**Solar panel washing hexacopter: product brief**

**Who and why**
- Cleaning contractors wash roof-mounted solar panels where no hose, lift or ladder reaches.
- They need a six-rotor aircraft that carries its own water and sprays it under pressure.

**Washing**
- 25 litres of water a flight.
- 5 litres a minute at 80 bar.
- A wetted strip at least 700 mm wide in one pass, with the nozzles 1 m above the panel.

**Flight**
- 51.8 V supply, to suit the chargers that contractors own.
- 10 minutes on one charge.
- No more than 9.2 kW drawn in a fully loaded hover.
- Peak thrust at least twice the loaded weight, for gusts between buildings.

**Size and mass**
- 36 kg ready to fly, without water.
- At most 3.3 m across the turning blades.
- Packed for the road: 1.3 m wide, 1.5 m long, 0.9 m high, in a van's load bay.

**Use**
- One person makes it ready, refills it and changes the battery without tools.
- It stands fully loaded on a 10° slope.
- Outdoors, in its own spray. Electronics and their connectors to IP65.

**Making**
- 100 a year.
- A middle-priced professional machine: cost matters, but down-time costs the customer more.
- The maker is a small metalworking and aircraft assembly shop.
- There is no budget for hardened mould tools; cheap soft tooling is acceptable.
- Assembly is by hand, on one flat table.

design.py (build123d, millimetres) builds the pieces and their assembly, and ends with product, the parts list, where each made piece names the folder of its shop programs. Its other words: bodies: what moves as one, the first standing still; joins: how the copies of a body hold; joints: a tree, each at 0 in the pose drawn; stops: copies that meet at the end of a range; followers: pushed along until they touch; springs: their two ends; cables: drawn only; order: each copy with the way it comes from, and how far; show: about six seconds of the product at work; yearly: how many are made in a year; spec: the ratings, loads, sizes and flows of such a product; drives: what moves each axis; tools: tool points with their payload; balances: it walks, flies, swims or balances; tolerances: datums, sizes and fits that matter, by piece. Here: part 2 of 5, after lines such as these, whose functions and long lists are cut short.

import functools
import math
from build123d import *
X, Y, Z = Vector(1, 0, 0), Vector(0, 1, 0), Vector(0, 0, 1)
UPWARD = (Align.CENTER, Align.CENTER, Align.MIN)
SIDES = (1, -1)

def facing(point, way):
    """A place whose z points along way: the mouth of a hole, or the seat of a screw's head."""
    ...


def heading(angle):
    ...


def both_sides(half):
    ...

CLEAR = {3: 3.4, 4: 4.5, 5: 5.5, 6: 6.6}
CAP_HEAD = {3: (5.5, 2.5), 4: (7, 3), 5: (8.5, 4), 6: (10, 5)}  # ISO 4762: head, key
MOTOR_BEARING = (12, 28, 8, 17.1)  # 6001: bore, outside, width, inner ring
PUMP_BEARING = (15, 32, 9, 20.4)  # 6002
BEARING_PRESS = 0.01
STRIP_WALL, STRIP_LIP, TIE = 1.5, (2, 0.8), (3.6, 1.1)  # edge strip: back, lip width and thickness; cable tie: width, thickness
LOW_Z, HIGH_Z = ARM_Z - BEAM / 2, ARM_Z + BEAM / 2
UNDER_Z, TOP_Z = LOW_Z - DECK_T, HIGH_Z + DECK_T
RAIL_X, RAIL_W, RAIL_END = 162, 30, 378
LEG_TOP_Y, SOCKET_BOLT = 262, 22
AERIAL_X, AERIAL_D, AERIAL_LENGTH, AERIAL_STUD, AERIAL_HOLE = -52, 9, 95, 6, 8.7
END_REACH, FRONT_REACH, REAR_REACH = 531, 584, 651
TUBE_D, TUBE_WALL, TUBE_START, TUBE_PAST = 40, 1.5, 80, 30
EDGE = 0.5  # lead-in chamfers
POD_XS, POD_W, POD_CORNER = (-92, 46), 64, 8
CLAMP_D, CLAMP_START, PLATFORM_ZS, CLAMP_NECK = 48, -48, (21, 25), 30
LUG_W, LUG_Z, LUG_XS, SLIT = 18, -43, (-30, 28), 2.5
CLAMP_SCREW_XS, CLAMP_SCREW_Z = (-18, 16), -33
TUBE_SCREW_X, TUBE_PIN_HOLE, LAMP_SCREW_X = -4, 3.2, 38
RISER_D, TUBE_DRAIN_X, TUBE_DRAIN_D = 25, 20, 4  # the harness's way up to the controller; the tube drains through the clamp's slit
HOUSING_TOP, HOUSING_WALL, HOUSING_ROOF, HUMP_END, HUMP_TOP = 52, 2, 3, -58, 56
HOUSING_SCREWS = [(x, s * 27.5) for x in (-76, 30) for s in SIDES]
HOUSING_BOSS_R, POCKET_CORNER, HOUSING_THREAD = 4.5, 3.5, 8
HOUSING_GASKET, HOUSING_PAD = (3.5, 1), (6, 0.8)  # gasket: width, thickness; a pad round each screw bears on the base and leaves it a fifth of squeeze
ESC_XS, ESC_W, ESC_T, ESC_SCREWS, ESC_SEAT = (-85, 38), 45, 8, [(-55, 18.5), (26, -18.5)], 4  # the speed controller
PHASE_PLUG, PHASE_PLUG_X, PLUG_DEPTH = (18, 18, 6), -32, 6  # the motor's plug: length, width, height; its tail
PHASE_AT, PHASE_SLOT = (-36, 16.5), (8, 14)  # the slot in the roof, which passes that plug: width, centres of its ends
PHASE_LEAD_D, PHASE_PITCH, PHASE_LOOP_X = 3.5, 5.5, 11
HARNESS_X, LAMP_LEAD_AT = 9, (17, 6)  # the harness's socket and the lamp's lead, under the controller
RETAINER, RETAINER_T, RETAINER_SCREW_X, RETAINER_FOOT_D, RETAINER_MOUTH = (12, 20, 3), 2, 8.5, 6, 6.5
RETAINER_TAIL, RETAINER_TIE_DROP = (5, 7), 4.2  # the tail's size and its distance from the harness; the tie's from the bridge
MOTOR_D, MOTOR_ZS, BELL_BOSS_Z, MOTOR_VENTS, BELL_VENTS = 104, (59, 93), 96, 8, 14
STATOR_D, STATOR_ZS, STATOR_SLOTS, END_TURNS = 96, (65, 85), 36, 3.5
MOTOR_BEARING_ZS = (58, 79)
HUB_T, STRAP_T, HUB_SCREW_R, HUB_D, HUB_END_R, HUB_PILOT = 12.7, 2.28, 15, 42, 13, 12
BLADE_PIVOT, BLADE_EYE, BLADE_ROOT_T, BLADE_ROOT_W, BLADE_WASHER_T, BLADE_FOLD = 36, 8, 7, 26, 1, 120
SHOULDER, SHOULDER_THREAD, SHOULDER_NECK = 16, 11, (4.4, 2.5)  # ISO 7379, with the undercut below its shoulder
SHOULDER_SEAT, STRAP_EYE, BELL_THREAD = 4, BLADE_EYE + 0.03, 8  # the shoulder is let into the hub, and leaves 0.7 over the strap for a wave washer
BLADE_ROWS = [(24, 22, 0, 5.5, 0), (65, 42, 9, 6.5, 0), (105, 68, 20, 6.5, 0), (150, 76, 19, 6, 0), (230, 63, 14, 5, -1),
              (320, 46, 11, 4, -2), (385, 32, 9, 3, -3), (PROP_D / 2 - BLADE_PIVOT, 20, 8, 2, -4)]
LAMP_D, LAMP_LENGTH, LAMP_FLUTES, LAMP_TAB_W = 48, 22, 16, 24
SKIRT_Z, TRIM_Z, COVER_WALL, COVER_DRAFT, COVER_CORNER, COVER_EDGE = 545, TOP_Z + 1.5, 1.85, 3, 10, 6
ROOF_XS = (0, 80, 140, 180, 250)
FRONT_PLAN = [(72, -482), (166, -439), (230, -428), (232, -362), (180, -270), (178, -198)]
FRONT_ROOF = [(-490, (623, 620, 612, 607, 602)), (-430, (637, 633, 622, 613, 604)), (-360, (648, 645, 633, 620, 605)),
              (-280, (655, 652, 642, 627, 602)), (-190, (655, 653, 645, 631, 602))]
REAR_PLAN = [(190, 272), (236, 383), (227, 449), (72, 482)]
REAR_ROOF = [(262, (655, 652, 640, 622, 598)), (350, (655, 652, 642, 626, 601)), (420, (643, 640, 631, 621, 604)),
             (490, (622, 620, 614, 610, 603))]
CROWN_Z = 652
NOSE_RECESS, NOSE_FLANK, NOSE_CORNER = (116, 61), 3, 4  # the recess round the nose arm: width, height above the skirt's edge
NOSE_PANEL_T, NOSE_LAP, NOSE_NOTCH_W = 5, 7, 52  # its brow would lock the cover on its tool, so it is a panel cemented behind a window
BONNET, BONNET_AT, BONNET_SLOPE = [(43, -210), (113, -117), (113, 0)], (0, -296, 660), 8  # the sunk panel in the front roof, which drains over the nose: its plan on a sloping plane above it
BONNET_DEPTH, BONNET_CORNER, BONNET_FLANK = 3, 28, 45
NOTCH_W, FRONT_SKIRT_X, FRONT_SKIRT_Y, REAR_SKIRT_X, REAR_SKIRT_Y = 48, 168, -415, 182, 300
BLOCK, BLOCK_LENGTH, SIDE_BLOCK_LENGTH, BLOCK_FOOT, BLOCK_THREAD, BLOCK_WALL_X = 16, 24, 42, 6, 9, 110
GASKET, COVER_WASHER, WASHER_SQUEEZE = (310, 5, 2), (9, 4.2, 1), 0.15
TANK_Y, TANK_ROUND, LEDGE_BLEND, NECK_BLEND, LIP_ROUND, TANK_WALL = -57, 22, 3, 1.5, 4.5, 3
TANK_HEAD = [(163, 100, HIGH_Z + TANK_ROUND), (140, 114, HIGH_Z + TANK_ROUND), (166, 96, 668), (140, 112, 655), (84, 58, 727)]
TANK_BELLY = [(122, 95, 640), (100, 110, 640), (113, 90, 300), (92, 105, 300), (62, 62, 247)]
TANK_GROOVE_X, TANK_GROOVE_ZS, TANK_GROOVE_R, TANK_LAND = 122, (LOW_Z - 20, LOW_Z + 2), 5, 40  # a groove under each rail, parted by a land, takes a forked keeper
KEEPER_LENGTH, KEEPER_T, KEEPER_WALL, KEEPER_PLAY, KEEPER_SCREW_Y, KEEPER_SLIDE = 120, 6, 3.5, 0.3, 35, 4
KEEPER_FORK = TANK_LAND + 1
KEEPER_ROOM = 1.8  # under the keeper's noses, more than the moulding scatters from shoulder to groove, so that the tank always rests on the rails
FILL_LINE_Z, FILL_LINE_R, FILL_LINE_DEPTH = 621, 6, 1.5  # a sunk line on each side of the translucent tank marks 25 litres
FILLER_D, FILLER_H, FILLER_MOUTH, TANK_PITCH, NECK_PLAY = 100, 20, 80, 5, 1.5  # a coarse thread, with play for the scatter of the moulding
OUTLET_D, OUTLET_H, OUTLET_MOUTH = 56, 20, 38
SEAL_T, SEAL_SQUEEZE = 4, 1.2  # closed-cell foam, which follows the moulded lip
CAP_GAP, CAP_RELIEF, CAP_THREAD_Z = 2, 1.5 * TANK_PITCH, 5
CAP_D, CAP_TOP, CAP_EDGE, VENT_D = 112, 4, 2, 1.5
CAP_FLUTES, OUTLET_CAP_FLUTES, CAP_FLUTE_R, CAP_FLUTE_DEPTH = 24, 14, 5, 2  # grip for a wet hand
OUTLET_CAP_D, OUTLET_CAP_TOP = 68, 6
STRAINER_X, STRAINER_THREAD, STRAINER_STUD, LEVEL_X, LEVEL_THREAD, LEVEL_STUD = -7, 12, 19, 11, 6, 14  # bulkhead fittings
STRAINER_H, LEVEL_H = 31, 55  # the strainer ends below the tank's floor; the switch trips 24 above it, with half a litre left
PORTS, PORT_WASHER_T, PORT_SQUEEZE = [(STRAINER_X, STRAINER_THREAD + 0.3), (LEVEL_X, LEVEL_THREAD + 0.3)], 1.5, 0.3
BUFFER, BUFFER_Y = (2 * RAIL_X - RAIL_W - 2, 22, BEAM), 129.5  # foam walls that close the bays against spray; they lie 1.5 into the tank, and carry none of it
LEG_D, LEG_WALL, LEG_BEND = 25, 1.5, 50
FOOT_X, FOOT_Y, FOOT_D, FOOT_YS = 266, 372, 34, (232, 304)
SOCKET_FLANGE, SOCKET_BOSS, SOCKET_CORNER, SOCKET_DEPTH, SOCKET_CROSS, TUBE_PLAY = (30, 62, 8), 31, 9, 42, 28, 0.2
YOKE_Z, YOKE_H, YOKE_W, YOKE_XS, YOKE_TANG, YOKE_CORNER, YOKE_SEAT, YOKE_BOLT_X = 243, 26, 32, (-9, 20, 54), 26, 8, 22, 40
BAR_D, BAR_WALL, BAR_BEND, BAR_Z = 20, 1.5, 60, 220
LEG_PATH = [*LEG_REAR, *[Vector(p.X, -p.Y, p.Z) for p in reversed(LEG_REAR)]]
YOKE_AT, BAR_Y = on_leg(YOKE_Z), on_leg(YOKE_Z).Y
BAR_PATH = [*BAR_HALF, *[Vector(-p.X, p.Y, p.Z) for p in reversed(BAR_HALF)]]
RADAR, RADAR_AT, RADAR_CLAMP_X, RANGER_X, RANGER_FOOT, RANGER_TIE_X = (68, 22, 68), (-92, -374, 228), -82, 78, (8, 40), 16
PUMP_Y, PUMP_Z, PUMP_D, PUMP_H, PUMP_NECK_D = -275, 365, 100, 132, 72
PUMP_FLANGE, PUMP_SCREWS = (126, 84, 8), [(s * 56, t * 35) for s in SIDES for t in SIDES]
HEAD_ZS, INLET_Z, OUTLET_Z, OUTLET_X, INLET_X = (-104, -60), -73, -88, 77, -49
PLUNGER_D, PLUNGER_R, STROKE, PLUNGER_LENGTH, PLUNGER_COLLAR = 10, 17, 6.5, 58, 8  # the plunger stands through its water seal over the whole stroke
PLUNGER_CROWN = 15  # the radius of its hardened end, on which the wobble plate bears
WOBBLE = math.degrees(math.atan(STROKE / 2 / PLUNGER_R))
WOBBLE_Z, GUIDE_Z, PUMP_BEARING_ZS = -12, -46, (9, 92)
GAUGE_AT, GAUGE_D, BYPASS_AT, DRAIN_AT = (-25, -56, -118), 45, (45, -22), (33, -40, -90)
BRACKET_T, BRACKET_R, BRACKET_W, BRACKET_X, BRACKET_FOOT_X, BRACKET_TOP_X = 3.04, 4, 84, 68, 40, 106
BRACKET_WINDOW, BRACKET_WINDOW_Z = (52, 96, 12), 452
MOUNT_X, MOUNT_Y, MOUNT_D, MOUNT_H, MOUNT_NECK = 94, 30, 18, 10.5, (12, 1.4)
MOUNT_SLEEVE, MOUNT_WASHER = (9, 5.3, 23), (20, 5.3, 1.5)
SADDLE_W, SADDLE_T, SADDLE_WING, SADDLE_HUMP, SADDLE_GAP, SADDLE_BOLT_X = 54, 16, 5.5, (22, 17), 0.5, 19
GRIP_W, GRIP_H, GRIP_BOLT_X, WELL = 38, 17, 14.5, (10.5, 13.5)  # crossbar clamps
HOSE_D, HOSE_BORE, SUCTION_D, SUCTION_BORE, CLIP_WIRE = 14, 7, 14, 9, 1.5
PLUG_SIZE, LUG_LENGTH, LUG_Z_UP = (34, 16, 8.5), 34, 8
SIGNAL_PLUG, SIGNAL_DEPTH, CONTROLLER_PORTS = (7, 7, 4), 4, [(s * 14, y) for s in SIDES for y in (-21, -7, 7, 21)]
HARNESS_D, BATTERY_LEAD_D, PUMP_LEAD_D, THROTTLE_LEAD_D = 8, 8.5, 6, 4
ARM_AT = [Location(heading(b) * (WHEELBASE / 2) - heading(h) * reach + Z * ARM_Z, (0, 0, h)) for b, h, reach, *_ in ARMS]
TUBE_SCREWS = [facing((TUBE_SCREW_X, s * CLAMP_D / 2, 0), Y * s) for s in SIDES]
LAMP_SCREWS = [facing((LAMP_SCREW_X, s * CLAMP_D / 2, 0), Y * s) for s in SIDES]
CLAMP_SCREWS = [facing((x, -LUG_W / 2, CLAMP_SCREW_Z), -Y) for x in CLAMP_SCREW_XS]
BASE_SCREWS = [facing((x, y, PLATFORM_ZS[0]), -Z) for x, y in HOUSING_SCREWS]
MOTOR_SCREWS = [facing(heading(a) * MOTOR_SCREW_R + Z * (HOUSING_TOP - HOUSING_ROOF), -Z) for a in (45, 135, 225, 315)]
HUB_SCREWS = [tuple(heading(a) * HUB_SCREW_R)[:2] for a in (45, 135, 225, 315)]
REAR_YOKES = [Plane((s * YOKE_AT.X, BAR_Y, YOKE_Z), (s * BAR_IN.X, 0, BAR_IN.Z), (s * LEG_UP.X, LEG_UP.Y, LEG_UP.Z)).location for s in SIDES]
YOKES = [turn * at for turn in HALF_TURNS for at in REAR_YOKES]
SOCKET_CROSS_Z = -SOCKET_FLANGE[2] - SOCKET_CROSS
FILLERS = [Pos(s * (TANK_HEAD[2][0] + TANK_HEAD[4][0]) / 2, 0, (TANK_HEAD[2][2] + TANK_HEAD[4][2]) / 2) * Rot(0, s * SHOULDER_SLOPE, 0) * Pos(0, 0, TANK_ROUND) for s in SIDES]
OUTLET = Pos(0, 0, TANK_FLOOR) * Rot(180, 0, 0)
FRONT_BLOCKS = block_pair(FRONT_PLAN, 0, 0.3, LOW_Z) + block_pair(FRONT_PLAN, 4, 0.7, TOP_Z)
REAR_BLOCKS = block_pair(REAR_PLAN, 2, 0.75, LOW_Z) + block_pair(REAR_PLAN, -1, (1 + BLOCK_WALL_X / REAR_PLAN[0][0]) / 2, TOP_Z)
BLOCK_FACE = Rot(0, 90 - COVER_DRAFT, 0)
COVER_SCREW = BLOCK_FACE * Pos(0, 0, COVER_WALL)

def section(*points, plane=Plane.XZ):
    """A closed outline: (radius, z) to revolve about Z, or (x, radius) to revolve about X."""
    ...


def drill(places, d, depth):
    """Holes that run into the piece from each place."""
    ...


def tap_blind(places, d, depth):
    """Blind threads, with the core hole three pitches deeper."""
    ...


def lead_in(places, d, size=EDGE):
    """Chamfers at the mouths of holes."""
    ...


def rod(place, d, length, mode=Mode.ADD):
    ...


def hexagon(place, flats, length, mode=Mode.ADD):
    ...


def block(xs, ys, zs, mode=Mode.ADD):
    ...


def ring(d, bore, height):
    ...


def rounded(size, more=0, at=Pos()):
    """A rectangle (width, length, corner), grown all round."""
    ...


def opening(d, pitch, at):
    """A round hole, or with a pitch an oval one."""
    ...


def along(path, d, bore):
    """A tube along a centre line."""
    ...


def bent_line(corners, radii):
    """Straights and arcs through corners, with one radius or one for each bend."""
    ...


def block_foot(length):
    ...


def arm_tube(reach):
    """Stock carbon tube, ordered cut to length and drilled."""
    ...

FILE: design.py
def make_rear_arm_tube():
    return arm_tube(REAR_REACH)


# ================================================================ pod
def base_profile():
    """The motor base's extruded section: platform, ring, and a rib that is slit into two lugs."""
    with BuildSketch() as profile:
        Circle(CLAMP_D / 2)
        with Locations((0, PLATFORM_ZS[1])):
            Rectangle(POD_W, PLATFORM_ZS[1] - PLATFORM_ZS[0], align=(Align.CENTER, Align.MAX))
            Rectangle(CLAMP_NECK, PLATFORM_ZS[1], align=(Align.CENTER, Align.MAX))
        Rectangle(LUG_W, -LUG_Z, align=(Align.CENTER, Align.MAX))
        fillet(profile.vertices(), 1)
        Circle(TUBE_D / 2, mode=Mode.SUBTRACT)
    return profile.sketch


def pod_plan(z, xs=POD_XS, inset=0):
    with BuildSketch(Plane.XY.offset(z)) as plan:
        with Locations((sum(xs) / 2, 0)):
            RectangleRounded(xs[1] - xs[0] - 2 * inset, POD_W - 2 * inset, POD_CORNER - inset)
    return plan.sketch


LUG_CUTS = [(POD_XS[0], CLAMP_START, PLATFORM_ZS[0]), (LUG_XS[1], POD_XS[1], -CLAMP_D / 2)]
LUG_SLOPE = [(LUG_XS[0], LUG_Z), (CLAMP_START, -CLAMP_D / 2)]
CLAMP_TAPS = [facing((x, -SLIT / 2, CLAMP_SCREW_Z), -Y) for x in CLAMP_SCREW_XS]
ESC_TAPS = [Pos(x, y, PLATFORM_ZS[1]) for x, y in ESC_SCREWS]


def make_motor_base():
    with BuildPart() as base:
        extrude(Plane.YZ.offset(POD_XS[0]) * base_profile(), POD_XS[1] - POD_XS[0], dir=X)
        block(POD_XS, (-SLIT / 2, SLIT / 2), (LUG_Z, 0), Mode.SUBTRACT)
        for start, end, z in LUG_CUTS:
            block((start, end), (-POD_W, POD_W), (LUG_Z, z), Mode.SUBTRACT)
        extrude(section(*LUG_SLOPE, (CLAMP_START, LUG_Z)), LUG_W, both=True, mode=Mode.SUBTRACT)
        drill(CLAMP_SCREWS, CLEAR[4], LUG_W / 2)
        drill(CLAMP_TAPS, 4, LUG_W)
        drill(TUBE_SCREWS, 3, CLAMP_D / 4)
        drill(LAMP_SCREWS, CLEAR[3], CLAMP_D / 4)
        drill(BASE_SCREWS, CLEAR[3], CLAMP_D / 4)
        drill(ESC_TAPS, 3, PLATFORM_ZS[1] - PLATFORM_ZS[0])
        drill([Pos(HARNESS_X, 0, PLATFORM_ZS[1])], RISER_D, CLAMP_D / 4)
    return base.part


HOUSING_TAPS = [facing((x, y, PLATFORM_ZS[1]), -Z) for x, y in HOUSING_SCREWS]
PHASE_ENTRY = Plane((*PHASE_AT, HOUSING_TOP - HOUSING_ROOF), Y, Z).location
PHASE_OFFSETS = (-PHASE_PITCH, 0, PHASE_PITCH)


def housing_room(wall):
    """The plan inside a wall that runs round the four screw bosses."""
    with BuildSketch(Plane.XY.offset(PLATFORM_ZS[1])) as room:
        add(pod_plan(0, inset=wall))
        with Locations(*HOUSING_SCREWS):
            Circle(HOUSING_BOSS_R, mode=Mode.SUBTRACT)
        fillet([v for v in room.vertices() if any(abs(math.dist((v.X, v.Y), p) - HOUSING_BOSS_R) < 1e-3 for p in HOUSING_SCREWS)
                and abs(abs(v.Y) - POD_W / 2 + wall) < 1e-3], POCKET_CORNER)
    return room.sketch


def make_controller_housing():
    """An inverted box: the motor stands on its roof, the speed controller's capacitors in its hump. Its screws and the motor's go in with sealant."""
    rim = PLATFORM_ZS[1] + HOUSING_PAD[1]
    with BuildPart() as housing:
        extrude(pod_plan(rim), HUMP_TOP - rim)
        block((HUMP_END, POD_XS[1]), (-POD_W, POD_W), (HOUSING_TOP, HUMP_TOP), Mode.SUBTRACT)
        extrude(housing_room(HOUSING_WALL), HOUSING_TOP - HOUSING_ROOF - PLATFORM_ZS[1], mode=Mode.SUBTRACT)
        with BuildSketch(Plane.XY.offset(PLATFORM_ZS[1])):
            with Locations(((POD_XS[0] + HUMP_END) / 2, 0)):
                RectangleRounded(HUMP_END - POD_XS[0] - 4 * HOUSING_WALL, POD_W - 4 * HOUSING_BOSS_R - 2, POD_CORNER - 1)
        extrude(amount=HUMP_TOP - HOUSING_WALL - PLATFORM_ZS[1], mode=Mode.SUBTRACT)
        for x, y in HOUSING_SCREWS:
            rod(Pos(x, y, PLATFORM_ZS[1]), *HOUSING_PAD)
        tap_blind(HOUSING_TAPS, 3, HOUSING_THREAD)
        drill(MOTOR_SCREWS, CLEAR[4], HOUSING_ROOF)
        extrude(opening(*PHASE_SLOT, PHASE_ENTRY), HOUSING_ROOF, mode=Mode.SUBTRACT)
    return housing.part


def make_housing_gasket():
    """The housing's four pads locate it."""
    width, thickness = HOUSING_GASKET
    with BuildPart() as frame:
        extrude(pod_plan(PLATFORM_ZS[1]), thickness)
        extrude(housing_room(width), thickness, mode=Mode.SUBTRACT)
        drill(HOUSING_TAPS, HOUSING_PAD[0], thickness)
    return frame.part


ESC_TOP = PLATFORM_ZS[1] + ESC_T
PHASE_Z = ESC_TOP + PHASE_PLUG[2] / 2 + 0.5
PHASE_SEAT = Plane((PHASE_PLUG_X, -PHASE_AT[1], PHASE_Z), Y, -X).location
HARNESS_SOCKET = Plane((HARNESS_X, 0, PLATFORM_ZS[1] + PLUG_DEPTH), Y, -Z).location
HARNESS_PLUG = (PLUG_DEPTH * 2, *PLUG_SIZE[1:])
RETAINER_TAPS = [facing((HARNESS_X + s * RETAINER_SCREW_X, 0, PLATFORM_ZS[1]), -Z) for s in SIDES]
RETAINER_H = HARNESS_PLUG[0] - PLUG_DEPTH + RETAINER_T
RETAINER_AT = Pos(HARNESS_X, 0, PLATFORM_ZS[1] - RETAINER_H)


def keyed(place, size, mode=Mode.ADD):
    """A plug's body (length, width, height), with two corners cut so that it goes in one way only."""
    length, width, height = size
    with BuildSketch(Plane(place)) as outline:
        Rectangle(width, height)
        chamfer(outline.vertices().group_by(Axis.X)[-1], height / 4)
    extrude(outline.sketch, length, mode=mode)


def make_plug(size):
    with BuildPart() as plug:
        keyed(Pos(), size)
    return plug.part


def make_speed_controller():
    """Potted board with two capacitors, a socket for the motor above and one for the harness below; its heat plate is screwed to the motor base on thermal paste, and shuts the riser."""
    mouth, half = PHASE_PLUG_X - PHASE_PLUG[0] + PLUG_DEPTH, PHASE_PLUG[1] / 2 + 2
    screws = [Pos(x, y, ESC_TOP) for x, y in ESC_SCREWS]
    with BuildPart() as controller:
        block(ESC_XS, (-ESC_W / 2, ESC_W / 2), (PLATFORM_ZS[1], ESC_TOP))
        with Locations(*[(x, s * 4, ESC_TOP) for x in (-30, -14, 2) for s in SIDES]):
            Box(10, 6, 2.5, align=UPWARD)
        block((mouth - 2 * PLUG_DEPTH, mouth), (-PHASE_AT[1] - half, half - PHASE_AT[1]), (PLATFORM_ZS[1], ESC_TOP + PHASE_PLUG[2] + 2))
        for s in SIDES:
            rod(Pos(-75, s * 10, ESC_TOP), 18, 19)
        keyed(PHASE_SEAT, PHASE_PLUG, Mode.SUBTRACT)
        keyed(HARNESS_SOCKET, HARNESS_PLUG, Mode.SUBTRACT)
        drill(screws, CLEAR[3], ESC_T)
        drill(screws, CAP_HEAD[3][0] + 1, ESC_T - ESC_SEAT)
        drill(RETAINER_TAPS, 3, PLUG_DEPTH)
    return controller.part


def make_plug_retainer():
    """A bridge under the harness's plug, screwed to the controller. The harness is pressed into its slot and tied to its tail, so that a fold's pull ends here."""
    tail, apart = RETAINER_TAIL
    knob = -RETAINER_TIE_DROP - TIE[0] / 2 - 0.2
    feet = [Pos(s * RETAINER_SCREW_X, 0, 0) for s in SIDES]
    with BuildPart() as retainer:
        with BuildSketch():
            RectangleRounded(*RETAINER)
            SlotCenterToCenter(2 * RETAINER_SCREW_X, RETAINER_FOOT_D)
            Circle(HARNESS_D / 2 + 0.2, mode=Mode.SUBTRACT)
            Rectangle(RETAINER_MOUTH, RETAINER[1], align=(Align.CENTER, Align.MIN), mode=Mode.SUBTRACT)
        extrude(amount=RETAINER_T)
        for foot in feet:
            rod(foot, RETAINER_FOOT_D, RETAINER_H)
        rod(Pos(0, -apart, knob), tail, -knob)
        rod(facing((0, -apart - 0.8, knob), -Z), tail + 2, 1.5)
        drill([foot * Pos(0, 0, RETAINER_H) for foot in feet], CLEAR[3], RETAINER_H)
    return retainer.part


STATOR_TAPS = [at * Pos(0, 0, -HOUSING_ROOF) for at in MOTOR_SCREWS]


def make_motor_stator():
    """Vented foot, bearing tube and 36 wound teeth."""
    seat, width = MOTOR_BEARING[1] - BEARING_PRESS, MOTOR_BEARING[2]
    low, high = MOTOR_BEARING_ZS
    with BuildPart() as stator:
        revolve(section((seat / 2, HOUSING_TOP), (30, HOUSING_TOP), (49, HOUSING_TOP + 3), (49, MOTOR_ZS[0] - 1), (27, MOTOR_ZS[0] - 1), (27, 62), (17, 62), (17, 74),
                        (30, 74), (30, STATOR_ZS[0]), (34, STATOR_ZS[0]), (34, STATOR_ZS[1]), (30, STATOR_ZS[1]), (30, 77), (17, 77), (17, high + width),
                        (seat / 2, high + width), (seat / 2, high), (seat / 2 - 2, high), (seat / 2 - 2, low + width), (seat / 2, low + width)), Axis.Z)
        with BuildSketch(Plane.XY.offset(STATOR_ZS[0])):
            with PolarLocations(STATOR_D / 2 - 8, STATOR_SLOTS):
                Rectangle(15.6, 4.6)
        extrude(amount=STATOR_ZS[1] - STATOR_ZS[0])
        with Locations((0, 0, HOUSING_TOP + 3)):
            with PolarLocations(45, MOTOR_VENTS, 180 / MOTOR_VENTS):
                Box(14, 20, 3, mode=Mode.SUBTRACT)
        drill(STATOR_TAPS, 4, 8)
        # an open notch round the leads' grommet, by which the foot drains too
        block((-MOTOR_D, PHASE_AT[0] + PHASE_SLOT[0] / 2 + 3), (PHASE_AT[1] - sum(PHASE_SLOT) / 2 - 3, MOTOR_D), (HOUSING_TOP, MOTOR_ZS[0]), Mode.SUBTRACT)
    return stator.part


def make_motor_winding():
    """The coils' end turns above and below the teeth."""
    low, high = STATOR_ZS[0] - END_TURNS, STATOR_ZS[1] + END_TURNS
    with BuildPart() as winding:
        revolve(section((35, low), (45, low), (45, high), (35, high)), Axis.Z)
        with BuildSketch(Plane.XY.offset(STATOR_ZS[0])):
            with PolarLocations(STATOR_D / 2 - 8, STATOR_SLOTS):
                Rectangle(15.6, 4.6)
        extrude(amount=STATOR_ZS[1] - STATOR_ZS[0], mode=Mode.SUBTRACT)
    return winding.part


def make_motor_bell():
    """Fluted magnet can, vented top, hub seat with its pilot, and shaft."""
    shaft, width = MOTOR_BEARING[0] + BEARING_PRESS, MOTOR_BEARING[2]
    low, high = MOTOR_BEARING_ZS
    with BuildPart() as bell:
        revolve(section((0, low), (shaft / 2, low), (shaft / 2, high + width), (8, high + width), (8, BELL_BOSS_Z - BELL_THREAD), (HUB_D / 2 - 1, BELL_BOSS_Z - BELL_THREAD),
                        (HUB_D / 2 + 1, MOTOR_ZS[1] - 2.5), (STATOR_D / 2 + 0.5, MOTOR_ZS[1] - 2.5),
                        (STATOR_D / 2 + 0.5, MOTOR_ZS[0]), (MOTOR_D / 2, MOTOR_ZS[0]), (MOTOR_D / 2, MOTOR_ZS[1] - 2), (MOTOR_D / 2 - 2, MOTOR_ZS[1]),
                        (HUB_D / 2 + 2, MOTOR_ZS[1]), (HUB_D / 2, BELL_BOSS_Z), (HUB_PILOT / 2 - 0.02, BELL_BOSS_Z), (HUB_PILOT / 2 - 0.02, BELL_BOSS_Z + 7), (0, BELL_BOSS_Z + 7)), Axis.Z)
        with Locations((0, 0, MOTOR_ZS[1] - 5.5)):
            with PolarLocations(MOTOR_D / 2, BELL_VENTS):
                Box(10, 14, 4, mode=Mode.SUBTRACT)
        with BuildSketch(Plane.XY.offset(MOTOR_ZS[0])):
            with PolarLocations(MOTOR_D / 2, BELL_VENTS, 180 / BELL_VENTS):
                Rectangle(1.2, 3)
        extrude(amount=STATOR_ZS[1] - MOTOR_ZS[0], mode=Mode.SUBTRACT)
        drill([Pos(x, y, BELL_BOSS_Z) for x, y in HUB_SCREWS], 4, BELL_THREAD)
        drill([facing((0, 0, low), -Z)], 5, 12)
    return bell.part


def make_inner_ring(size):
    bore, _, width, race = size
    return ring(race, bore, width)


def make_outer_ring(size):
    _, outside, width, race = size
    return ring(outside, race + 0.6, width)


def hub_plan():
    with BuildSketch() as plan:
        SlotCenterToCenter(2 * BLADE_PIVOT, 2 * HUB_END_R)
        Circle(HUB_D / 2)
        fillet([v for v in plan.vertices() if abs(abs(v.Y) - HUB_END_R) < 1e-3 and abs(v.X) < HUB_D / 2], HUB_END_R)
    return plan.sketch


BLADE_PIVOTS = [(s * BLADE_PIVOT, 0) for s in SIDES]
SHOULDER_SEATS = [Pos(x, y, HUB_T) for x, y in BLADE_PIVOTS]


def make_hub_plate():
    """A seat takes the shoulder of each blade screw, so that the blade's pull bears on 8 mm of steel and not on the thread's neck."""
    with BuildPart() as plate:
        extrude(hub_plan(), HUB_T)
        drill([Pos(0, 0, HUB_T)], HUB_PILOT, HUB_T)
        drill([Pos(x, y, HUB_T) for x, y in HUB_SCREWS], CLEAR[4], HUB_T)
        drill(SHOULDER_SEATS, 6, HUB_T)
        drill(SHOULDER_SEATS, STRAP_EYE, SHOULDER_SEAT)
        lead_in(SHOULDER_SEATS, STRAP_EYE, 0.3)
    return plate.part


def make_hub_strap():
    """It ties the heads of the two shoulder screws against the blades' pull of 3.6 kN."""
    with BuildPart() as strap:
        extrude(hub_plan(), STRAP_T)
        drill([Pos(0, 0, STRAP_T)], 2 * HUB_END_R - 4, STRAP_T)
        drill([Pos(x, y, STRAP_T) for x, y in BLADE_PIVOTS], STRAP_EYE, STRAP_T)
    return strap.part


def make_blade(hand):
    """hand 1 turns anticlockwise seen from above, -1 clockwise."""
    with BuildPart() as blade:
        for x, chord, pitch, thickness, rise in BLADE_ROWS:
            with BuildSketch(Plane(Pos(x, 0, rise) * Rot(hand * pitch, 0, 0) * Plane.YZ.location)):
                with BuildLine():
                    nose, tail = (hand * chord / 2, 0), (-hand * chord / 2, 0)
                    Spline(nose, (hand * 0.2 * chord, 0.6 * thickness), (-hand * 0.2 * chord, 0.5 * thickness), tail)
                    Spline(nose, (hand * 0.2 * chord, -0.4 * thickness), (-hand * 0.2 * chord, -0.3 * thickness), tail)
                make_face()
        loft()
        with BuildSketch():
            SlotCenterPoint((BLADE_ROOT_W / 2, 0), (0, 0), BLADE_ROOT_W)
        extrude(amount=BLADE_ROOT_T / 2, both=True)
        drill([Pos(0, 0, BLADE_ROOT_T / 2)], BLADE_EYE + 0.1, BLADE_ROOT_T)
    return blade.part


def make_blade_screw():
    """ISO 7379 shoulder screw, 8 x 16, M6."""
    (neck, undercut), tip = SHOULDER_NECK, -SHOULDER - SHOULDER_THREAD
    with BuildPart() as screw:
        revolve(section((0, 5.5), (6, 5.5), (6.5, 5), (6.5, 0), (BLADE_EYE / 2, 0), (BLADE_EYE / 2, -SHOULDER), (neck / 2, -SHOULDER), (neck / 2, -SHOULDER - undercut),
                        (3, -SHOULDER - undercut), (3, tip), (0, tip)), Axis.Z)
        hexagon(Pos(0, 0, 2.2), 4, 3.3, Mode.SUBTRACT)
    return screw.part


LAMP_SPIGOT = POD_XS[1] - TUBE_PAST - 1
LAMP_TAPS = [facing((LAMP_SCREW_X - POD_XS[1], s * TUBE_D / 2, 0), Y * s) for s in SIDES]


def make_lamp_lens():
    with BuildPart() as lens:
        with BuildSketch(Plane.XZ) as outline:
            with BuildLine():
                Polyline((LAMP_LENGTH - 12, LAMP_D / 2), (0, LAMP_D / 2), (0, TUBE_D / 2 - 0.1), (-LAMP_SPIGOT, TUBE_D / 2 - 0.1), (-LAMP_SPIGOT, 14), (LAMP_LENGTH - 10, 14),
                         (LAMP_LENGTH - 3, 6), (LAMP_LENGTH - 3, 0), (LAMP_LENGTH, 0))
                EllipticalCenterArc((LAMP_LENGTH - 12, 0), 12, LAMP_D / 2, start_angle=0, arc_size=90)
            make_face()
        revolve(axis=Axis.X)
        with BuildSketch(Plane.YZ.offset(3)):
            with PolarLocations(LAMP_D / 2 + 2, LAMP_FLUTES, 180 / LAMP_FLUTES):
                Circle(3.2)
        extrude(amount=LAMP_LENGTH, mode=Mode.SUBTRACT)
        with BuildSketch(Plane.YZ.offset(1)):
            with Locations((0, -29)):
                RectangleRounded(LAMP_TAB_W, 26, 10)
        tab = extrude(amount=13, mode=Mode.PRIVATE)
        add(tab.fillet(3, tab.faces().sort_by(Axis.X)[-1].edges()))
        drill(LAMP_TAPS, 3, TUBE_D / 4)
    return lens.part


LAMP_SOCKET = Plane((SIGNAL_DEPTH - 3, 0, 0), Y, -X).location


def make_lamp_board():
    with BuildPart() as lamp:
        rod(facing((2, 0, 0), X), 28, 2)
        rod(facing((4, 0, 0), X), 18, 7)
        block((-3, 2), (-5, 5), (-3.5, 3.5))
        keyed(LAMP_SOCKET, SIGNAL_PLUG, Mode.SUBTRACT)
    return lamp.part


# ================================================================ covers
def under_roof(roof, inset):
    with BuildPart() as crown:
        for y, heights in roof:
            with BuildSketch(Plane.XZ.offset(-y)):
                with BuildLine():
                    half = [(x, z - inset) for x, z in zip(ROOF_XS, heights)]
                    top = Spline(*[(-x, z) for x, z in half[:0:-1]], *half)
                    Polyline(top @ 0, (-ROOF_XS[-1], SKIRT_Z - 50), (ROOF_XS[-1], SKIRT_Z - 50), top @ 1)
                make_face()
        loft()
    return crown.part


def bonnet(inset):
    """What the sunk panel takes from the front cover's body."""
    more = inset / math.cos(math.radians(BONNET_FLANK))
    with BuildPart() as hollow:
        with BuildSketch(Plane(Pos(BONNET_AT) * Rot(BONNET_SLOPE, 0, 0))) as plan:
            Polygon(*both_sides(BONNET), align=None)
            offset(amount=more, kind=Kind.INTERSECTION)
            fillet(plan.vertices(), BONNET_CORNER + more)
        extrude(amount=4 - BONNET_CORNER, taper=BONNET_FLANK)
        add(under_roof(FRONT_ROOF, inset + BONNET_DEPTH), mode=Mode.SUBTRACT)
    return hollow.part

def cover_body(plan, roof, inset=0, below=0):
    """The solid under a cover's outside, or with inset under its inside, which is the forming tool."""
    with BuildPart() as body:
        with BuildSketch(Plane.XY.offset(SKIRT_Z - below)):
            Polygon(*both_sides(plan), align=None)
            offset(amount=below * math.tan(math.radians(COVER_DRAFT)) - inset, kind=Kind.INTERSECTION)
        extrude(amount=CROWN_Z + 10 - SKIRT_Z + below, taper=COVER_DRAFT)
        fillet([e for e in body.edges() if e.bounding_box().size.Z > 50], COVER_CORNER - inset)
        add(under_roof(roof, inset), mode=Mode.INTERSECT)
        fillet(body.faces().filter_by(GeomType.BSPLINE).sort_by(SortBy.AREA)[-1].edges(), COVER_EDGE - inset)
        split(bisect_by=Plane.XY.offset(CROWN_Z - inset), keep=Keep.BOTTOM)
        if plan == FRONT_PLAN:
            add(bonnet(inset), mode=Mode.SUBTRACT)
    return body.part


def notch(at, width=NOTCH_W):
    """The cut in a skirt for the beam of the arm at that place, as a polygon."""
    return [tuple((at * Pos(x, s * width / 2, 0)).position)[:2] for x, s in ((-30, 1), (-30, -1), (20, -1), (20, 1))]


COVER_REACH = ROOF_XS[-1] + 10
# cuts in the skirts: plan, and the height that each reaches
FRONT_TRIMS = [(both_sides([(FRONT_SKIRT_X, FRONT_SKIRT_Y), (FRONT_SKIRT_X, -460), (COVER_REACH, -460), (COVER_REACH, -180)]), TRIM_Z),
               (notch(ARM_AT[0], NOSE_RECESS[0]), SKIRT_Z + NOSE_RECESS[1])]
REAR_TRIMS = [(both_sides([(REAR_SKIRT_X, REAR_ROOF[0][0] - 10), (REAR_SKIRT_X, REAR_SKIRT_Y)]), TRIM_Z), *[(notch(ARM_AT[k]), TRIM_Z) for k in (2, 3, 4)]]


def cover(plan, roof, trims, blocks):
    with BuildPart() as shell:
        add(cover_body(plan, roof))
        add(cover_body(plan, roof, COVER_WALL, 5), mode=Mode.SUBTRACT)
        for trim, z in trims:
            extrude(section(*trim, plane=Plane.XY.offset(z)), z - SKIRT_Z + 1, dir=-Z, mode=Mode.SUBTRACT)
        drill([at * COVER_SCREW * Pos(0, 0, 1) for at in blocks], CLEAR[4], COVER_WALL + 2)
    return shell.part


def make_front_cover():
    return cover(FRONT_PLAN, FRONT_ROOF, FRONT_TRIMS, FRONT_BLOCKS)


NOSE_FLOOR = (NOSE_RECESS[0] - 2 * NOSE_FLANK, 2 * (NOSE_RECESS[1] - NOSE_FLANK), NOSE_CORNER)


def make_nose_panel():
    """The floor and flanks of the nose recess; its origin is on the skirt's edge, and z = 0 lies against the cover."""
    width, height = NOSE_RECESS
    with BuildPart() as panel:
        with BuildSketch():
            RectangleRounded(width + 2 * NOSE_LAP, 2 * (height + NOSE_LAP), NOSE_LAP)
            RectangleRounded(NOSE_NOTCH_W, 2 * (TRIM_Z - SKIRT_Z), NOSE_CORNER, mode=Mode.SUBTRACT)
        extrude(amount=-NOSE_PANEL_T)
        extrude(rounded(NOSE_FLOOR, NOSE_FLANK), -NOSE_FLANK, taper=45, mode=Mode.SUBTRACT)
        split(bisect_by=Plane.XZ, keep=Keep.BOTTOM)
    return panel.part


def make_rear_cover():
    return cover(REAR_PLAN, REAR_ROOF, REAR_TRIMS, REAR_BLOCKS)


def cover_block(length):
    lean = BLOCK / 2 * math.tan(math.radians(COVER_DRAFT))
    with BuildPart() as part:
        extrude(section((-length, -BLOCK / 2), (lean, -BLOCK / 2), (-lean, BLOCK / 2), (-length, BLOCK / 2)), BLOCK / 2, both=True)
        tap_blind([BLOCK_FACE], 4, BLOCK_THREAD)
        drill([block_foot(length)], 4, BLOCK)
    return part.part


def make_cover_block():
    return cover_block(BLOCK_LENGTH)


def make_side_block():
    """It reaches over the side rail."""
    return cover_block(SIDE_BLOCK_LENGTH)


def make_cover_gasket():
    with BuildPart() as strip:
        with BuildSketch():
            RectangleRounded(*GASKET[:2], 1)
        extrude(amount=GASKET[2])
    return strip.part


# ================================================================ tank
def tank_body(inset=0):
    """The tank's outside, which is the mould's cavity, or with inset its inside."""
    lumps = []
    for rows in (TANK_HEAD, TANK_BELLY):
        with BuildPart() as lump:
            ConvexPolyhedron([(s * x, t * y, z) for x, y, z in rows for s in SIDES for t in SIDES])
            offset(amount=TANK_ROUND - inset)
        lumps.append(lump.part)
    with BuildPart() as body:
        add(lumps)
        near_ledge = body.edges().filter_by_position(Axis.Z, HIGH_Z - 1, HIGH_Z + TANK_ROUND)
        fillet([e for e in near_ledge if all(lump.shell().distance_to(e @ 0.5) < 0.01 for lump in lumps)], LEDGE_BLEND + inset)
        low, high = TANK_GROOVE_ZS
        with BuildPart(mode=Mode.SUBTRACT) as grooves:
            with Locations(*[(s * (TANK_GROOVE_X + RAIL_W), t * (TANK_LAND + RAIL_END) / 2, (low + high) / 2) for s in SIDES for t in SIDES]):
                Box(2 * (RAIL_W + inset), RAIL_END + 2 * inset, high - low + 2 * inset)
            fillet(grooves.edges(), TANK_GROOVE_R + inset)
        near_groove = body.edges().filter_by_position(Axis.Z, low - inset - 1, high + inset + 1)
        fillet([e for e in near_groove if lumps[1].shell().distance_to(e @ 0.5) < 0.01], TANK_GROOVE_R - inset)
        with BuildSketch(Plane.XZ):
            with Locations(*[(s * (TANK_HEAD[0][0] + TANK_ROUND + FILL_LINE_R - FILL_LINE_DEPTH), FILL_LINE_Z) for s in SIDES]):
                Circle(FILL_LINE_R + inset)
        extrude(amount=RAIL_END, both=True, mode=Mode.SUBTRACT)
        for places, d, height in ((FILLERS, FILLER_D - NECK_PLAY, FILLER_H), ([OUTLET], OUTLET_D - NECK_PLAY, OUTLET_H)):
            with Locations(*[at * Pos(0, 0, -TANK_ROUND / 2) for at in places]):
                Cylinder(d / 2 - inset, height + TANK_ROUND / 2 - inset, align=UPWARD)
            for level, radius in ((-inset, NECK_BLEND + inset), (height - inset, LIP_ROUND - inset)):
                centres = [(at * Pos(0, 0, level)).position for at in places]
                fillet([e for e in body.edges().filter_by(GeomType.CIRCLE) if min((e.arc_center - c).length for c in centres) < 0.01], radius)
    return body.part


def make_tank():
    with BuildPart() as tank:
        add(tank_body())
        add(tank_body(TANK_WALL), mode=Mode.SUBTRACT)
        drill([at * Pos(0, 0, FILLER_H) for at in FILLERS], FILLER_MOUTH, TANK_WALL + 1)
        drill([OUTLET * Pos(0, 0, OUTLET_H)], OUTLET_MOUTH, TANK_WALL + 1)
    return tank.part


KEEPER_SLOTS = [(RAIL_X, t * KEEPER_SCREW_Y) for t in SIDES]


def make_tank_keeper():
    """Its two noses are pushed into the tank's groove, either side of the land, and it is screwed under the rail: it holds the tank down, sideways, and fore and aft.
    Its slots take up the moulding's tolerance."""
    nose, low, heel = TANK_GROOVE_X + KEEPER_PLAY, TANK_GROOVE_ZS[0] + KEEPER_ROOM, RAIL_X - RAIL_W / 2
    back = heel - KEEPER_WALL
    with BuildPart() as keeper:
        block((nose, back), (KEEPER_FORK / 2, KEEPER_LENGTH / 2), (low, LOW_Z))
        fillet([e for e in keeper.edges() if e.center().X < back - 1 and e.center().Y < KEEPER_LENGTH / 2 - 1], TANK_GROOVE_R)
        with BuildSketch(Plane.XZ.offset(-KEEPER_LENGTH / 2)):
            with Locations(((nose + heel) / 2, (low + LOW_Z) / 2)):
                RectangleRounded(heel - nose - 2 * KEEPER_WALL, LOW_Z - low - 2 * KEEPER_WALL, 2)
        extrude(amount=(KEEPER_LENGTH - KEEPER_FORK) / 2 - KEEPER_T, mode=Mode.SUBTRACT)
        mirror(about=Plane.XZ)
        extrude(section((back, low), (heel, low), (heel + KEEPER_T, LOW_Z - KEEPER_T), (heel + RAIL_W, LOW_Z - KEEPER_T), (heel + RAIL_W, LOW_Z), (back, LOW_Z)), KEEPER_LENGTH / 2, both=True)
        with BuildSketch(Plane.XY.offset(LOW_Z)):
            with Locations(*KEEPER_SLOTS):
                SlotCenterToCenter(KEEPER_SLIDE, CLEAR[5])
        extrude(amount=-KEEPER_T, mode=Mode.SUBTRACT)
    return keeper.part


def cap_sizes(neck_h, top):
    """Heights of a cap's ceiling and crown above the tank."""
    return neck_h + SEAL_T - SEAL_SQUEEZE, neck_h + SEAL_T - SEAL_SQUEEZE + top


def cap_outside(d, neck_h, top):
    crown = cap_sizes(neck_h, top)[1]
    return [(d / 2 - EDGE, CAP_GAP), (d / 2, CAP_GAP + EDGE), (d / 2, crown - CAP_EDGE), (d / 2 - CAP_EDGE, crown)]


def cap_mouth(thread):
    """A counterbore that keeps the cap's thread off the run-out of the neck's."""
    return [(thread / 2 + EDGE, CAP_GAP), (thread / 2 + EDGE, CAP_THREAD_Z - EDGE), (thread / 2, CAP_THREAD_Z)]


def screw_cap(d, thread, neck_h, top, flutes, holes):
    ceiling, crown = cap_sizes(neck_h, top)
    with BuildPart() as cap:
        revolve(section((0, ceiling), (thread / 2, ceiling), *cap_mouth(thread)[::-1],
                        *cap_outside(d, neck_h, top), (0, crown)), Axis.Z)
        with BuildSketch():
            with PolarLocations(d / 2 + CAP_FLUTE_R - CAP_FLUTE_DEPTH, flutes):
                Circle(CAP_FLUTE_R)
        extrude(amount=crown, mode=Mode.SUBTRACT)
        for x, size in holes:
            drill([Pos(x, 0, crown)], size, top)
    return cap.part


def make_filler_cap():
    return screw_cap(CAP_D, FILLER_D, FILLER_H, CAP_TOP, CAP_FLUTES, [(0, VENT_D)])


def make_outlet_cap():
    return screw_cap(OUTLET_CAP_D, OUTLET_D, OUTLET_H, OUTLET_CAP_TOP, OUTLET_CAP_FLUTES, PORTS)


def make_filler_seal():
    return ring(FILLER_D - 0.5, FILLER_MOUTH - 2, SEAL_T)


def make_outlet_seal():
    return ring(OUTLET_D - 0.5, OUTLET_MOUTH - 2, SEAL_T)


STRAINER_DROP, BARB_END, BARB_LENGTH = 9, 30, 16


def make_strainer():
    """A mesh finger on a banjo elbow with a hose barb."""
    with BuildPart() as strainer:
        rod(Pos(0, 0, -STRAINER_STUD), STRAINER_THREAD, STRAINER_STUD)
        rod(Pos(0, 0, -STRAINER_H), STRAINER_THREAD - 2, STRAINER_H)
        hexagon(Pos(0, 0, 0), 19, 2 * STRAINER_DROP)
        rod(facing((0, 0, STRAINER_DROP), -X), SUCTION_BORE, BARB_END)
        rod(Pos(0, 0, -STRAINER_H), HOSE_BORE, STRAINER_H + STRAINER_DROP + 3, Mode.SUBTRACT)
        rod(facing((0, 0, STRAINER_DROP), -X), HOSE_BORE, BARB_END, Mode.SUBTRACT)
    return strainer.part


def make_level_switch():
    with BuildPart() as switch:
        rod(Pos(0, 0, -LEVEL_H), LEVEL_THREAD - 1.5, LEVEL_H)
        rod(Pos(0, 0, -LEVEL_STUD), LEVEL_THREAD, LEVEL_STUD)
        hexagon(Pos(0, 0, 0), 10, 6)
    return switch.part


def make_tank_buffer():
    with BuildPart() as buffer:
        with BuildSketch(Plane.YZ):
            Rectangle(*BUFFER[1:])
        extrude(amount=BUFFER[0] / 2, both=True)
    return buffer.part


# ================================================================ landing gear
def cross_hole(at, reach):
    """The mouth of a hole along the y of that place."""
    return at * facing((0, reach, 0), Y)


LEG_HOLES = [*[facing((RAIL_X + LEG_D / 2, t * LEG_TOP_Y, UNDER_Z + SOCKET_CROSS_Z), X) for t in SIDES], *[cross_hole(YOKES[k], LEG_D / 2) for k in (0, 3)]]


def make_leg_frame():
    with BuildPart() as leg:
        add(along(bent_line(LEG_PATH, LEG_BEND), LEG_D, LEG_D - 2 * LEG_WALL))
        drill([at * Pos(0, 0, 1) for at in LEG_HOLES], CLEAR[5], LEG_D + 2)
    return leg.part


def make_foot_sleeve():
    return ring(FOOT_D, LEG_D, FOOT_YS[1] - FOOT_YS[0])


BAR_HOLES = [cross_hole(at * Pos(YOKE_BOLT_X, 0, 0), BAR_D / 2) for at in REAR_YOKES]


def make_crossbar():
    with BuildPart() as bar:
        add(along(bent_line(BAR_PATH, BAR_BEND), BAR_D, BAR_D - 2 * BAR_WALL))
        drill([at * Pos(0, 0, 1) for at in BAR_HOLES], CLEAR[5], BAR_D + 2)
    return bar.part


GRIP_HOLES = [Pos(s * GRIP_BOLT_X, 0, GRIP_H) for s in SIDES]
GRIP_WELL = facing((0, 0, 0), -Z)


def bar_grip(hole):
    """Half of a clamp for a crossbar; the gap between two lets the screws squeeze the tube."""
    with BuildPart() as half:
        with BuildSketch(Plane.XZ):
            with Locations((0, SADDLE_GAP)):
                Rectangle(GRIP_W, GRIP_H - SADDLE_GAP, align=(Align.CENTER, Align.MIN))
            Circle(BAR_D / 2, mode=Mode.SUBTRACT)
        extrude(amount=SADDLE_T / 2, both=True)
        drill(GRIP_HOLES, hole, GRIP_H)
    return half.part


def make_bar_clamp():
    """The head of the hanger's screw lies in a well under the tube."""
    with BuildPart() as clamp:
        add(bar_grip(CLEAR[4]))
        drill([GRIP_WELL], *WELL)
        drill([GRIP_WELL], CLEAR[5], GRIP_H)
    return clamp.part


def make_bar_cap():
    return bar_grip(4)


SOCKET_HOLES = [Pos(0, s * SOCKET_BOLT, 0) for s in SIDES]
SOCKET_CROSS_HOLE = facing((SOCKET_BOSS / 2, 0, SOCKET_CROSS_Z), X)


def make_leg_socket():
    with BuildPart() as socket:
        with BuildSketch():
            RectangleRounded(SOCKET_BOSS, SOCKET_FLANGE[1], SOCKET_CORNER)
        extrude(amount=-SOCKET_FLANGE[2])
        with BuildSketch():
            RectangleRounded(SOCKET_BOSS, SOCKET_BOSS, SOCKET_CORNER)
        extrude(amount=-SOCKET_FLANGE[2] - SOCKET_DEPTH)
        drill([Pos(0, 0, -SOCKET_FLANGE[2])], LEG_D + TUBE_PLAY, SOCKET_DEPTH)
        chamfer(socket.faces().sort_by(Axis.Z)[0].inner_wires()[0].edges(), EDGE)
        drill(SOCKET_HOLES, CLEAR[5], SOCKET_FLANGE[2])
        drill([SOCKET_CROSS_HOLE], CLEAR[5], SOCKET_BOSS)
    return socket.part


YOKE_HOLES = [facing((0, YOKE_W / 2, 0), Y), facing((YOKE_BOLT_X, YOKE_TANG / 2, 0), Y)]


def make_leg_yoke():
    """A fork over the leg, with a socket for the crossbar."""
    with BuildPart() as yoke:
        with BuildSketch() as plan:
            with Locations((YOKE_XS[0], 0)):
                Rectangle(YOKE_XS[1] - YOKE_XS[0], YOKE_W, align=(Align.MIN, Align.CENTER))
            SlotCenterPoint((-LEG_D / 2, 0), (0, 0), LEG_D + TUBE_PLAY, mode=Mode.SUBTRACT)
        extrude(amount=YOKE_H / 2, both=True)
        with BuildSketch(Plane.YZ.offset(YOKE_XS[1])):
            RectangleRounded(YOKE_TANG, YOKE_H, YOKE_CORNER)
        extrude(amount=YOKE_XS[2] - YOKE_XS[1])
        drill([facing((YOKE_XS[2], 0, 0), X)], BAR_D + TUBE_PLAY, YOKE_XS[2] - YOKE_SEAT)
        chamfer(yoke.faces().sort_by(Axis.X)[-1].inner_wires()[0].edges(), EDGE)
        drill(YOKE_HOLES, CLEAR[5], YOKE_W)
    return yoke.part


RADAR_CLAMP = Plane((RADAR_CLAMP_X, -BAR_Y, BAR_Z), Z, Y).location
RADAR_TAPS = [RADAR_CLAMP * Pos(s * GRIP_BOLT_X, 0, -SADDLE_GAP) for s in SIDES]


def make_radar():
    with BuildPart() as radar:
        with Locations(RADAR_AT):
            Box(*RADAR)
        fillet(radar.edges().filter_by(Axis.Y), 5)
        chamfer(radar.faces().sort_by(Axis.Y)[0].edges(), 1.5)
        for s in SIDES:  # the screws of its lid stand in ears at the corners
            for t in SIDES:
                ear = facing(Vector(RADAR_AT) + (s * (RADAR[0] / 2 - 1), RADAR[1] / 2, t * (RADAR[2] / 2 - 1)), -Y)
                rod(ear, 9, RADAR[1] / 2)
                rod(ear * Pos(0, 0, RADAR[1] / 2), 5.5, 2)
        block((RADAR_CLAMP_X - 12, RADAR_CLAMP_X + 12), (RADAR_AT[1], -BAR_Y - SADDLE_GAP), (BAR_Z - GRIP_W / 2 - 1, BAR_Z + GRIP_W / 2 + 1))
        rod(facing((0, -BAR_Y, BAR_Z), -X), BAR_D, BAR_PATH[1].X, Mode.SUBTRACT)
        drill(RADAR_TAPS, 4, 10)
    return radar.part


def make_height_sensor():
    with BuildPart() as sensor:
        revolve(section((0, -37), (8, -37), (8, -38), (11, -38), (11, -6), (0, -6)), Axis.Z)
        rod(facing((-RANGER_FOOT[1] / 2, 0, -BAR_D / 2), X), *RANGER_FOOT)
        rod(facing((-RANGER_FOOT[1], 0, 0), X), BAR_D, 2 * RANGER_FOOT[1], Mode.SUBTRACT)
    return sensor.part


def make_tie(tube_d, other_d, apart):
    """A cable tie, drawn tight round a tube and what lies beside it along x."""
    width, thickness = TIE
    lean = math.degrees(math.acos((tube_d - other_d) / 2 / apart))
    with BuildPart() as tie:
        for more, mode in ((thickness, Mode.ADD), (0, Mode.SUBTRACT)):
            with BuildSketch() as loop:
                with BuildLine():
                    far, near = [[centre + heading(s * lean) * (d / 2 + more) for s in SIDES] for centre, d in ((X * apart, other_d), (X * 0, tube_d))]
                    ThreePointArc(far[0], X * (apart + other_d / 2 + more), far[1])
                    ThreePointArc(near[0], X * -(tube_d / 2 + more), near[1])
                    for ends in zip(near, far):
                        Line(*ends)
                make_face()
            extrude(loop.sketch, width / 2, both=True, mode=mode)
        with Locations(heading(lean) * (tube_d / 2 + thickness + 1)):
            Box(3, 4.5, width + 1, rotation=(0, 0, lean))
    return tie.part


def make_aerial():
    with BuildPart() as aerial:
        revolve(section((0, -AERIAL_STUD), (3, -AERIAL_STUD), (3, 0), (AERIAL_D / 2 + 1, 0), (AERIAL_D / 2 + 1, 18), (AERIAL_D / 2, 20), (AERIAL_D / 2, AERIAL_LENGTH - 1),
                        (AERIAL_D / 2 - 1, AERIAL_LENGTH), (0, AERIAL_LENGTH)), Axis.Z)
    return aerial.part


# ================================================================ pump
def folded(line, thickness, radius, width):
    """A strap bent along a line of (x, z) points in the middle of its thickness."""
    with BuildPart() as strap:
        with BuildSketch(Plane.XZ):
            with BuildLine():
                FilletPolyline(*line, radius=radius + thickness / 2)
            trace(line_width=thickness)
        extrude(amount=width / 2, both=True)
    return strap.part


BRACKET_TOP = UNDER_Z - (MOUNT_SLEEVE[2] - BRACKET_T) / 2
BRACKET_LINE = [(BRACKET_FOOT_X, PUMP_Z - BRACKET_T / 2), (BRACKET_X + BRACKET_T / 2, PUMP_Z - BRACKET_T / 2),
                (BRACKET_X + BRACKET_T / 2, BRACKET_TOP - BRACKET_T / 2), (BRACKET_TOP_X, BRACKET_TOP - BRACKET_T / 2)]


def make_pump_bracket():
    with BuildPart() as bracket:
        add(folded(BRACKET_LINE, BRACKET_T, BRACKET_R, BRACKET_W))
        with BuildSketch(Plane.YZ.offset(BRACKET_X)):
            with Locations((0, BRACKET_WINDOW_Z)):
                RectangleRounded(*BRACKET_WINDOW)
        extrude(amount=BRACKET_T, mode=Mode.SUBTRACT)
        drill([Pos(x, y, PUMP_Z) for x, y in PUMP_SCREWS[:2]], CLEAR[5], BRACKET_T)
        drill([Pos(MOUNT_X, t * MOUNT_Y, BRACKET_TOP) for t in SIDES], MOUNT_NECK[0], BRACKET_T)
    return bracket.part


def make_rubber_mount():
    """One half, at its free height: the sleeve lets the bolt squeeze it by half a millimetre."""
    bore, (neck, length) = MOUNT_SLEEVE[0] / 2, MOUNT_NECK
    with BuildPart() as mount:
        revolve(section((bore, -length), (neck / 2, -length), (neck / 2, 0), (MOUNT_D / 2, 0), (MOUNT_D / 2, MOUNT_H), (bore, MOUNT_H)), Axis.Z)
    return mount.part


PLUNGERS = [tuple(heading(a) * PLUNGER_R)[:2] for a in (0, 120, 240)]
# the top of each plunger, where its crown touches the wobble plate
PLUNGER_TOPS = [WOBBLE_Z - x * math.tan(math.radians(WOBBLE)) + PLUNGER_CROWN * (1 - 1 / math.cos(math.radians(WOBBLE))) for x, _ in PLUNGERS]
SPRING_LENGTHS = [top - PLUNGER_COLLAR - GUIDE_Z for top in PLUNGER_TOPS]
BOX_FACE_Y = -51
BOX_PLUGS = [facing((x, BOX_FACE_Y, 88), -Y) for x in (-43, 14)]
SHIELD_SCREWS = [facing(heading(a) * 41, -Z) for a in (45, 135, 225, 315)]
HEAD_SCREWS = [facing(heading(a) * 24 + Z * HEAD_ZS[0], -Z) for a in (60, 180, 300)]
SHIELD_TAPS = [at * Pos(0, 0, -PUMP_FLANGE[2]) for at in SHIELD_SCREWS]
HEAD_TAPS = [at * Pos(0, 0, HEAD_ZS[0] - HEAD_ZS[1]) for at in HEAD_SCREWS]


def make_pump_case():
    """Flange, oil room and plunger guides."""
    with BuildPart() as case:
        with BuildSketch():
            RectangleRounded(*PUMP_FLANGE[:2], 10)
        extrude(amount=PUMP_FLANGE[2])
        rod(Pos(0, 0, HEAD_ZS[1]), PUMP_NECK_D, -HEAD_ZS[1])
        drill([Pos(0, 0, PUMP_FLANGE[2])], PUMP_NECK_D - 12, PUMP_FLANGE[2] - GUIDE_Z)
        drill([Pos(x, y, GUIDE_Z) for x, y in PLUNGERS], PLUNGER_D + 0.05, GUIDE_Z - HEAD_ZS[1])
        drill([Pos(x, y, PUMP_FLANGE[2]) for x, y in PUMP_SCREWS], 5, PUMP_FLANGE[2])
        drill(SHIELD_SCREWS, CLEAR[4], PUMP_FLANGE[2])
        drill(HEAD_TAPS, 5, 13)
    return case.part


def make_pump_motor():
    """Ribbed housing with both end shields, its stator, and the driver in the cap."""
    seat, width = PUMP_BEARING[1] - BEARING_PRESS, PUMP_BEARING[2]
    low, high = PUMP_BEARING_ZS
    foot, r = PUMP_FLANGE[2], PUMP_D / 2 - 4
    with BuildPart() as motor:
        revolve(section((seat / 2, foot), (r, foot), (r, PUMP_H - 4), (r - 4, PUMP_H), (0, PUMP_H), (0, high + width + 4), (seat / 2 - 2, high + width + 4), (seat / 2 - 2, high + width),
                        (seat / 2, high + width), (seat / 2, high), (r - 4, high), (r - 4, 78), (26, 78), (26, 32), (r - 4, 32), (r - 4, low + width + 2),
                        (seat / 2 - 2, low + width + 2), (seat / 2 - 2, low + width), (seat / 2, low + width)), Axis.Z)
        with BuildSketch(Plane.XY.offset(foot + 14)):
            with PolarLocations(r, 18, 10):
                Rectangle(8, 3)
        extrude(amount=PUMP_H - foot - 24)
        block((-52, 26), (BOX_FACE_Y, -30), (74, PUMP_H - 8))
        block((-2, 20), (-PUMP_D, 2 - r), (30, 58), Mode.SUBTRACT)  # a flat between the ribs for the rating plate
        drill(BOX_PLUGS, 6, 6)
        drill(SHIELD_TAPS, 4, 10)
    return motor.part


def make_box_plug():
    """A brass breather screw on the driver's box."""
    with BuildPart() as plug:
        revolve(section((0, -5), (3, -5), (3, 0), (7, 0), (7, 2), (6, 3), (0, 3)), Axis.Z)
        hexagon(Pos(0, 0, 1), 3, 2, Mode.SUBTRACT)
    return plug.part


def make_pump_rotor():
    """Shaft, magnet rotor, and the wobble plate with its thrust race."""
    shaft, width = PUMP_BEARING[0] + BEARING_PRESS, PUMP_BEARING[2]
    low, high = PUMP_BEARING_ZS
    with BuildPart() as rotor:
        revolve(section((0, WOBBLE_Z - 8), (26, WOBBLE_Z - 8), (26, 2), (10, 4), (10, low), (shaft / 2, low), (shaft / 2, low + width), (9.5, low + width), (9.5, 33),
                        (25.4, 33), (25.4, 77), (9.5, 77), (9.5, high), (shaft / 2, high), (shaft / 2, high + width), (0, high + width)), Axis.Z)
        split(bisect_by=Plane(Pos(0, 0, WOBBLE_Z) * Rot(0, WOBBLE, 0)), keep=Keep.TOP)
    return rotor.part


def make_plunger():
    r = PLUNGER_D / 2
    rim = (r, math.sqrt(PLUNGER_CROWN ** 2 - r ** 2) - PLUNGER_CROWN)
    with BuildPart() as plunger:
        with BuildSketch(Plane.XZ):
            with BuildLine():
                Polyline(rim, (r, 1.5 - PLUNGER_COLLAR), (r + 3, 1.5 - PLUNGER_COLLAR), (r + 3, -PLUNGER_COLLAR), (r, -PLUNGER_COLLAR), (r, -PLUNGER_LENGTH), (0, -PLUNGER_LENGTH), (0, 0))
                RadiusArc((0, 0), rim, PLUNGER_CROWN)
            make_face()
        revolve(axis=Axis.Z)
    return plunger.part


def make_plunger_spring(length):
    return ring(15, 11.6, length)


VALVE_D, VALVE_H, CHAMBER_Z, GALLERY_Z = 8, 8, -78, -91
INLET_VALVES = [facing(heading(a) * (PLUNGER_R + 6.5) + Z * INLET_Z, heading(a)) for a in (0, 120, 240)]
OUTLET_VALVES = [facing((x, y, CHAMBER_Z), -Z) for x, y in PLUNGERS]
WATER_SEALS = [Pos(x, y, HEAD_ZS[1] - 3) for x, y in PLUNGERS]
GAUGE_BOSS_Y = -14
GAUGE_PORT, DRAIN_PORT = facing(GAUGE_AT, -Y), facing(DRAIN_AT, -Y)
BYPASS_SEAT, BYPASS_BORE, BYPASS_DEPTH = Pos(*BYPASS_AT, -66), 4, 15  # the valve's cone shuts the bore at that depth
BYPASS_FEED_Z, BYPASS_RETURN_Z, BYPASS_R = GALLERY_Z + 2.5, INLET_Z - 4.5, math.hypot(*BYPASS_AT)
INLET_PORT, OUTLET_PORT = facing((INLET_X, 0, INLET_Z), -X), facing((OUTLET_X, 0, OUTLET_Z), X)
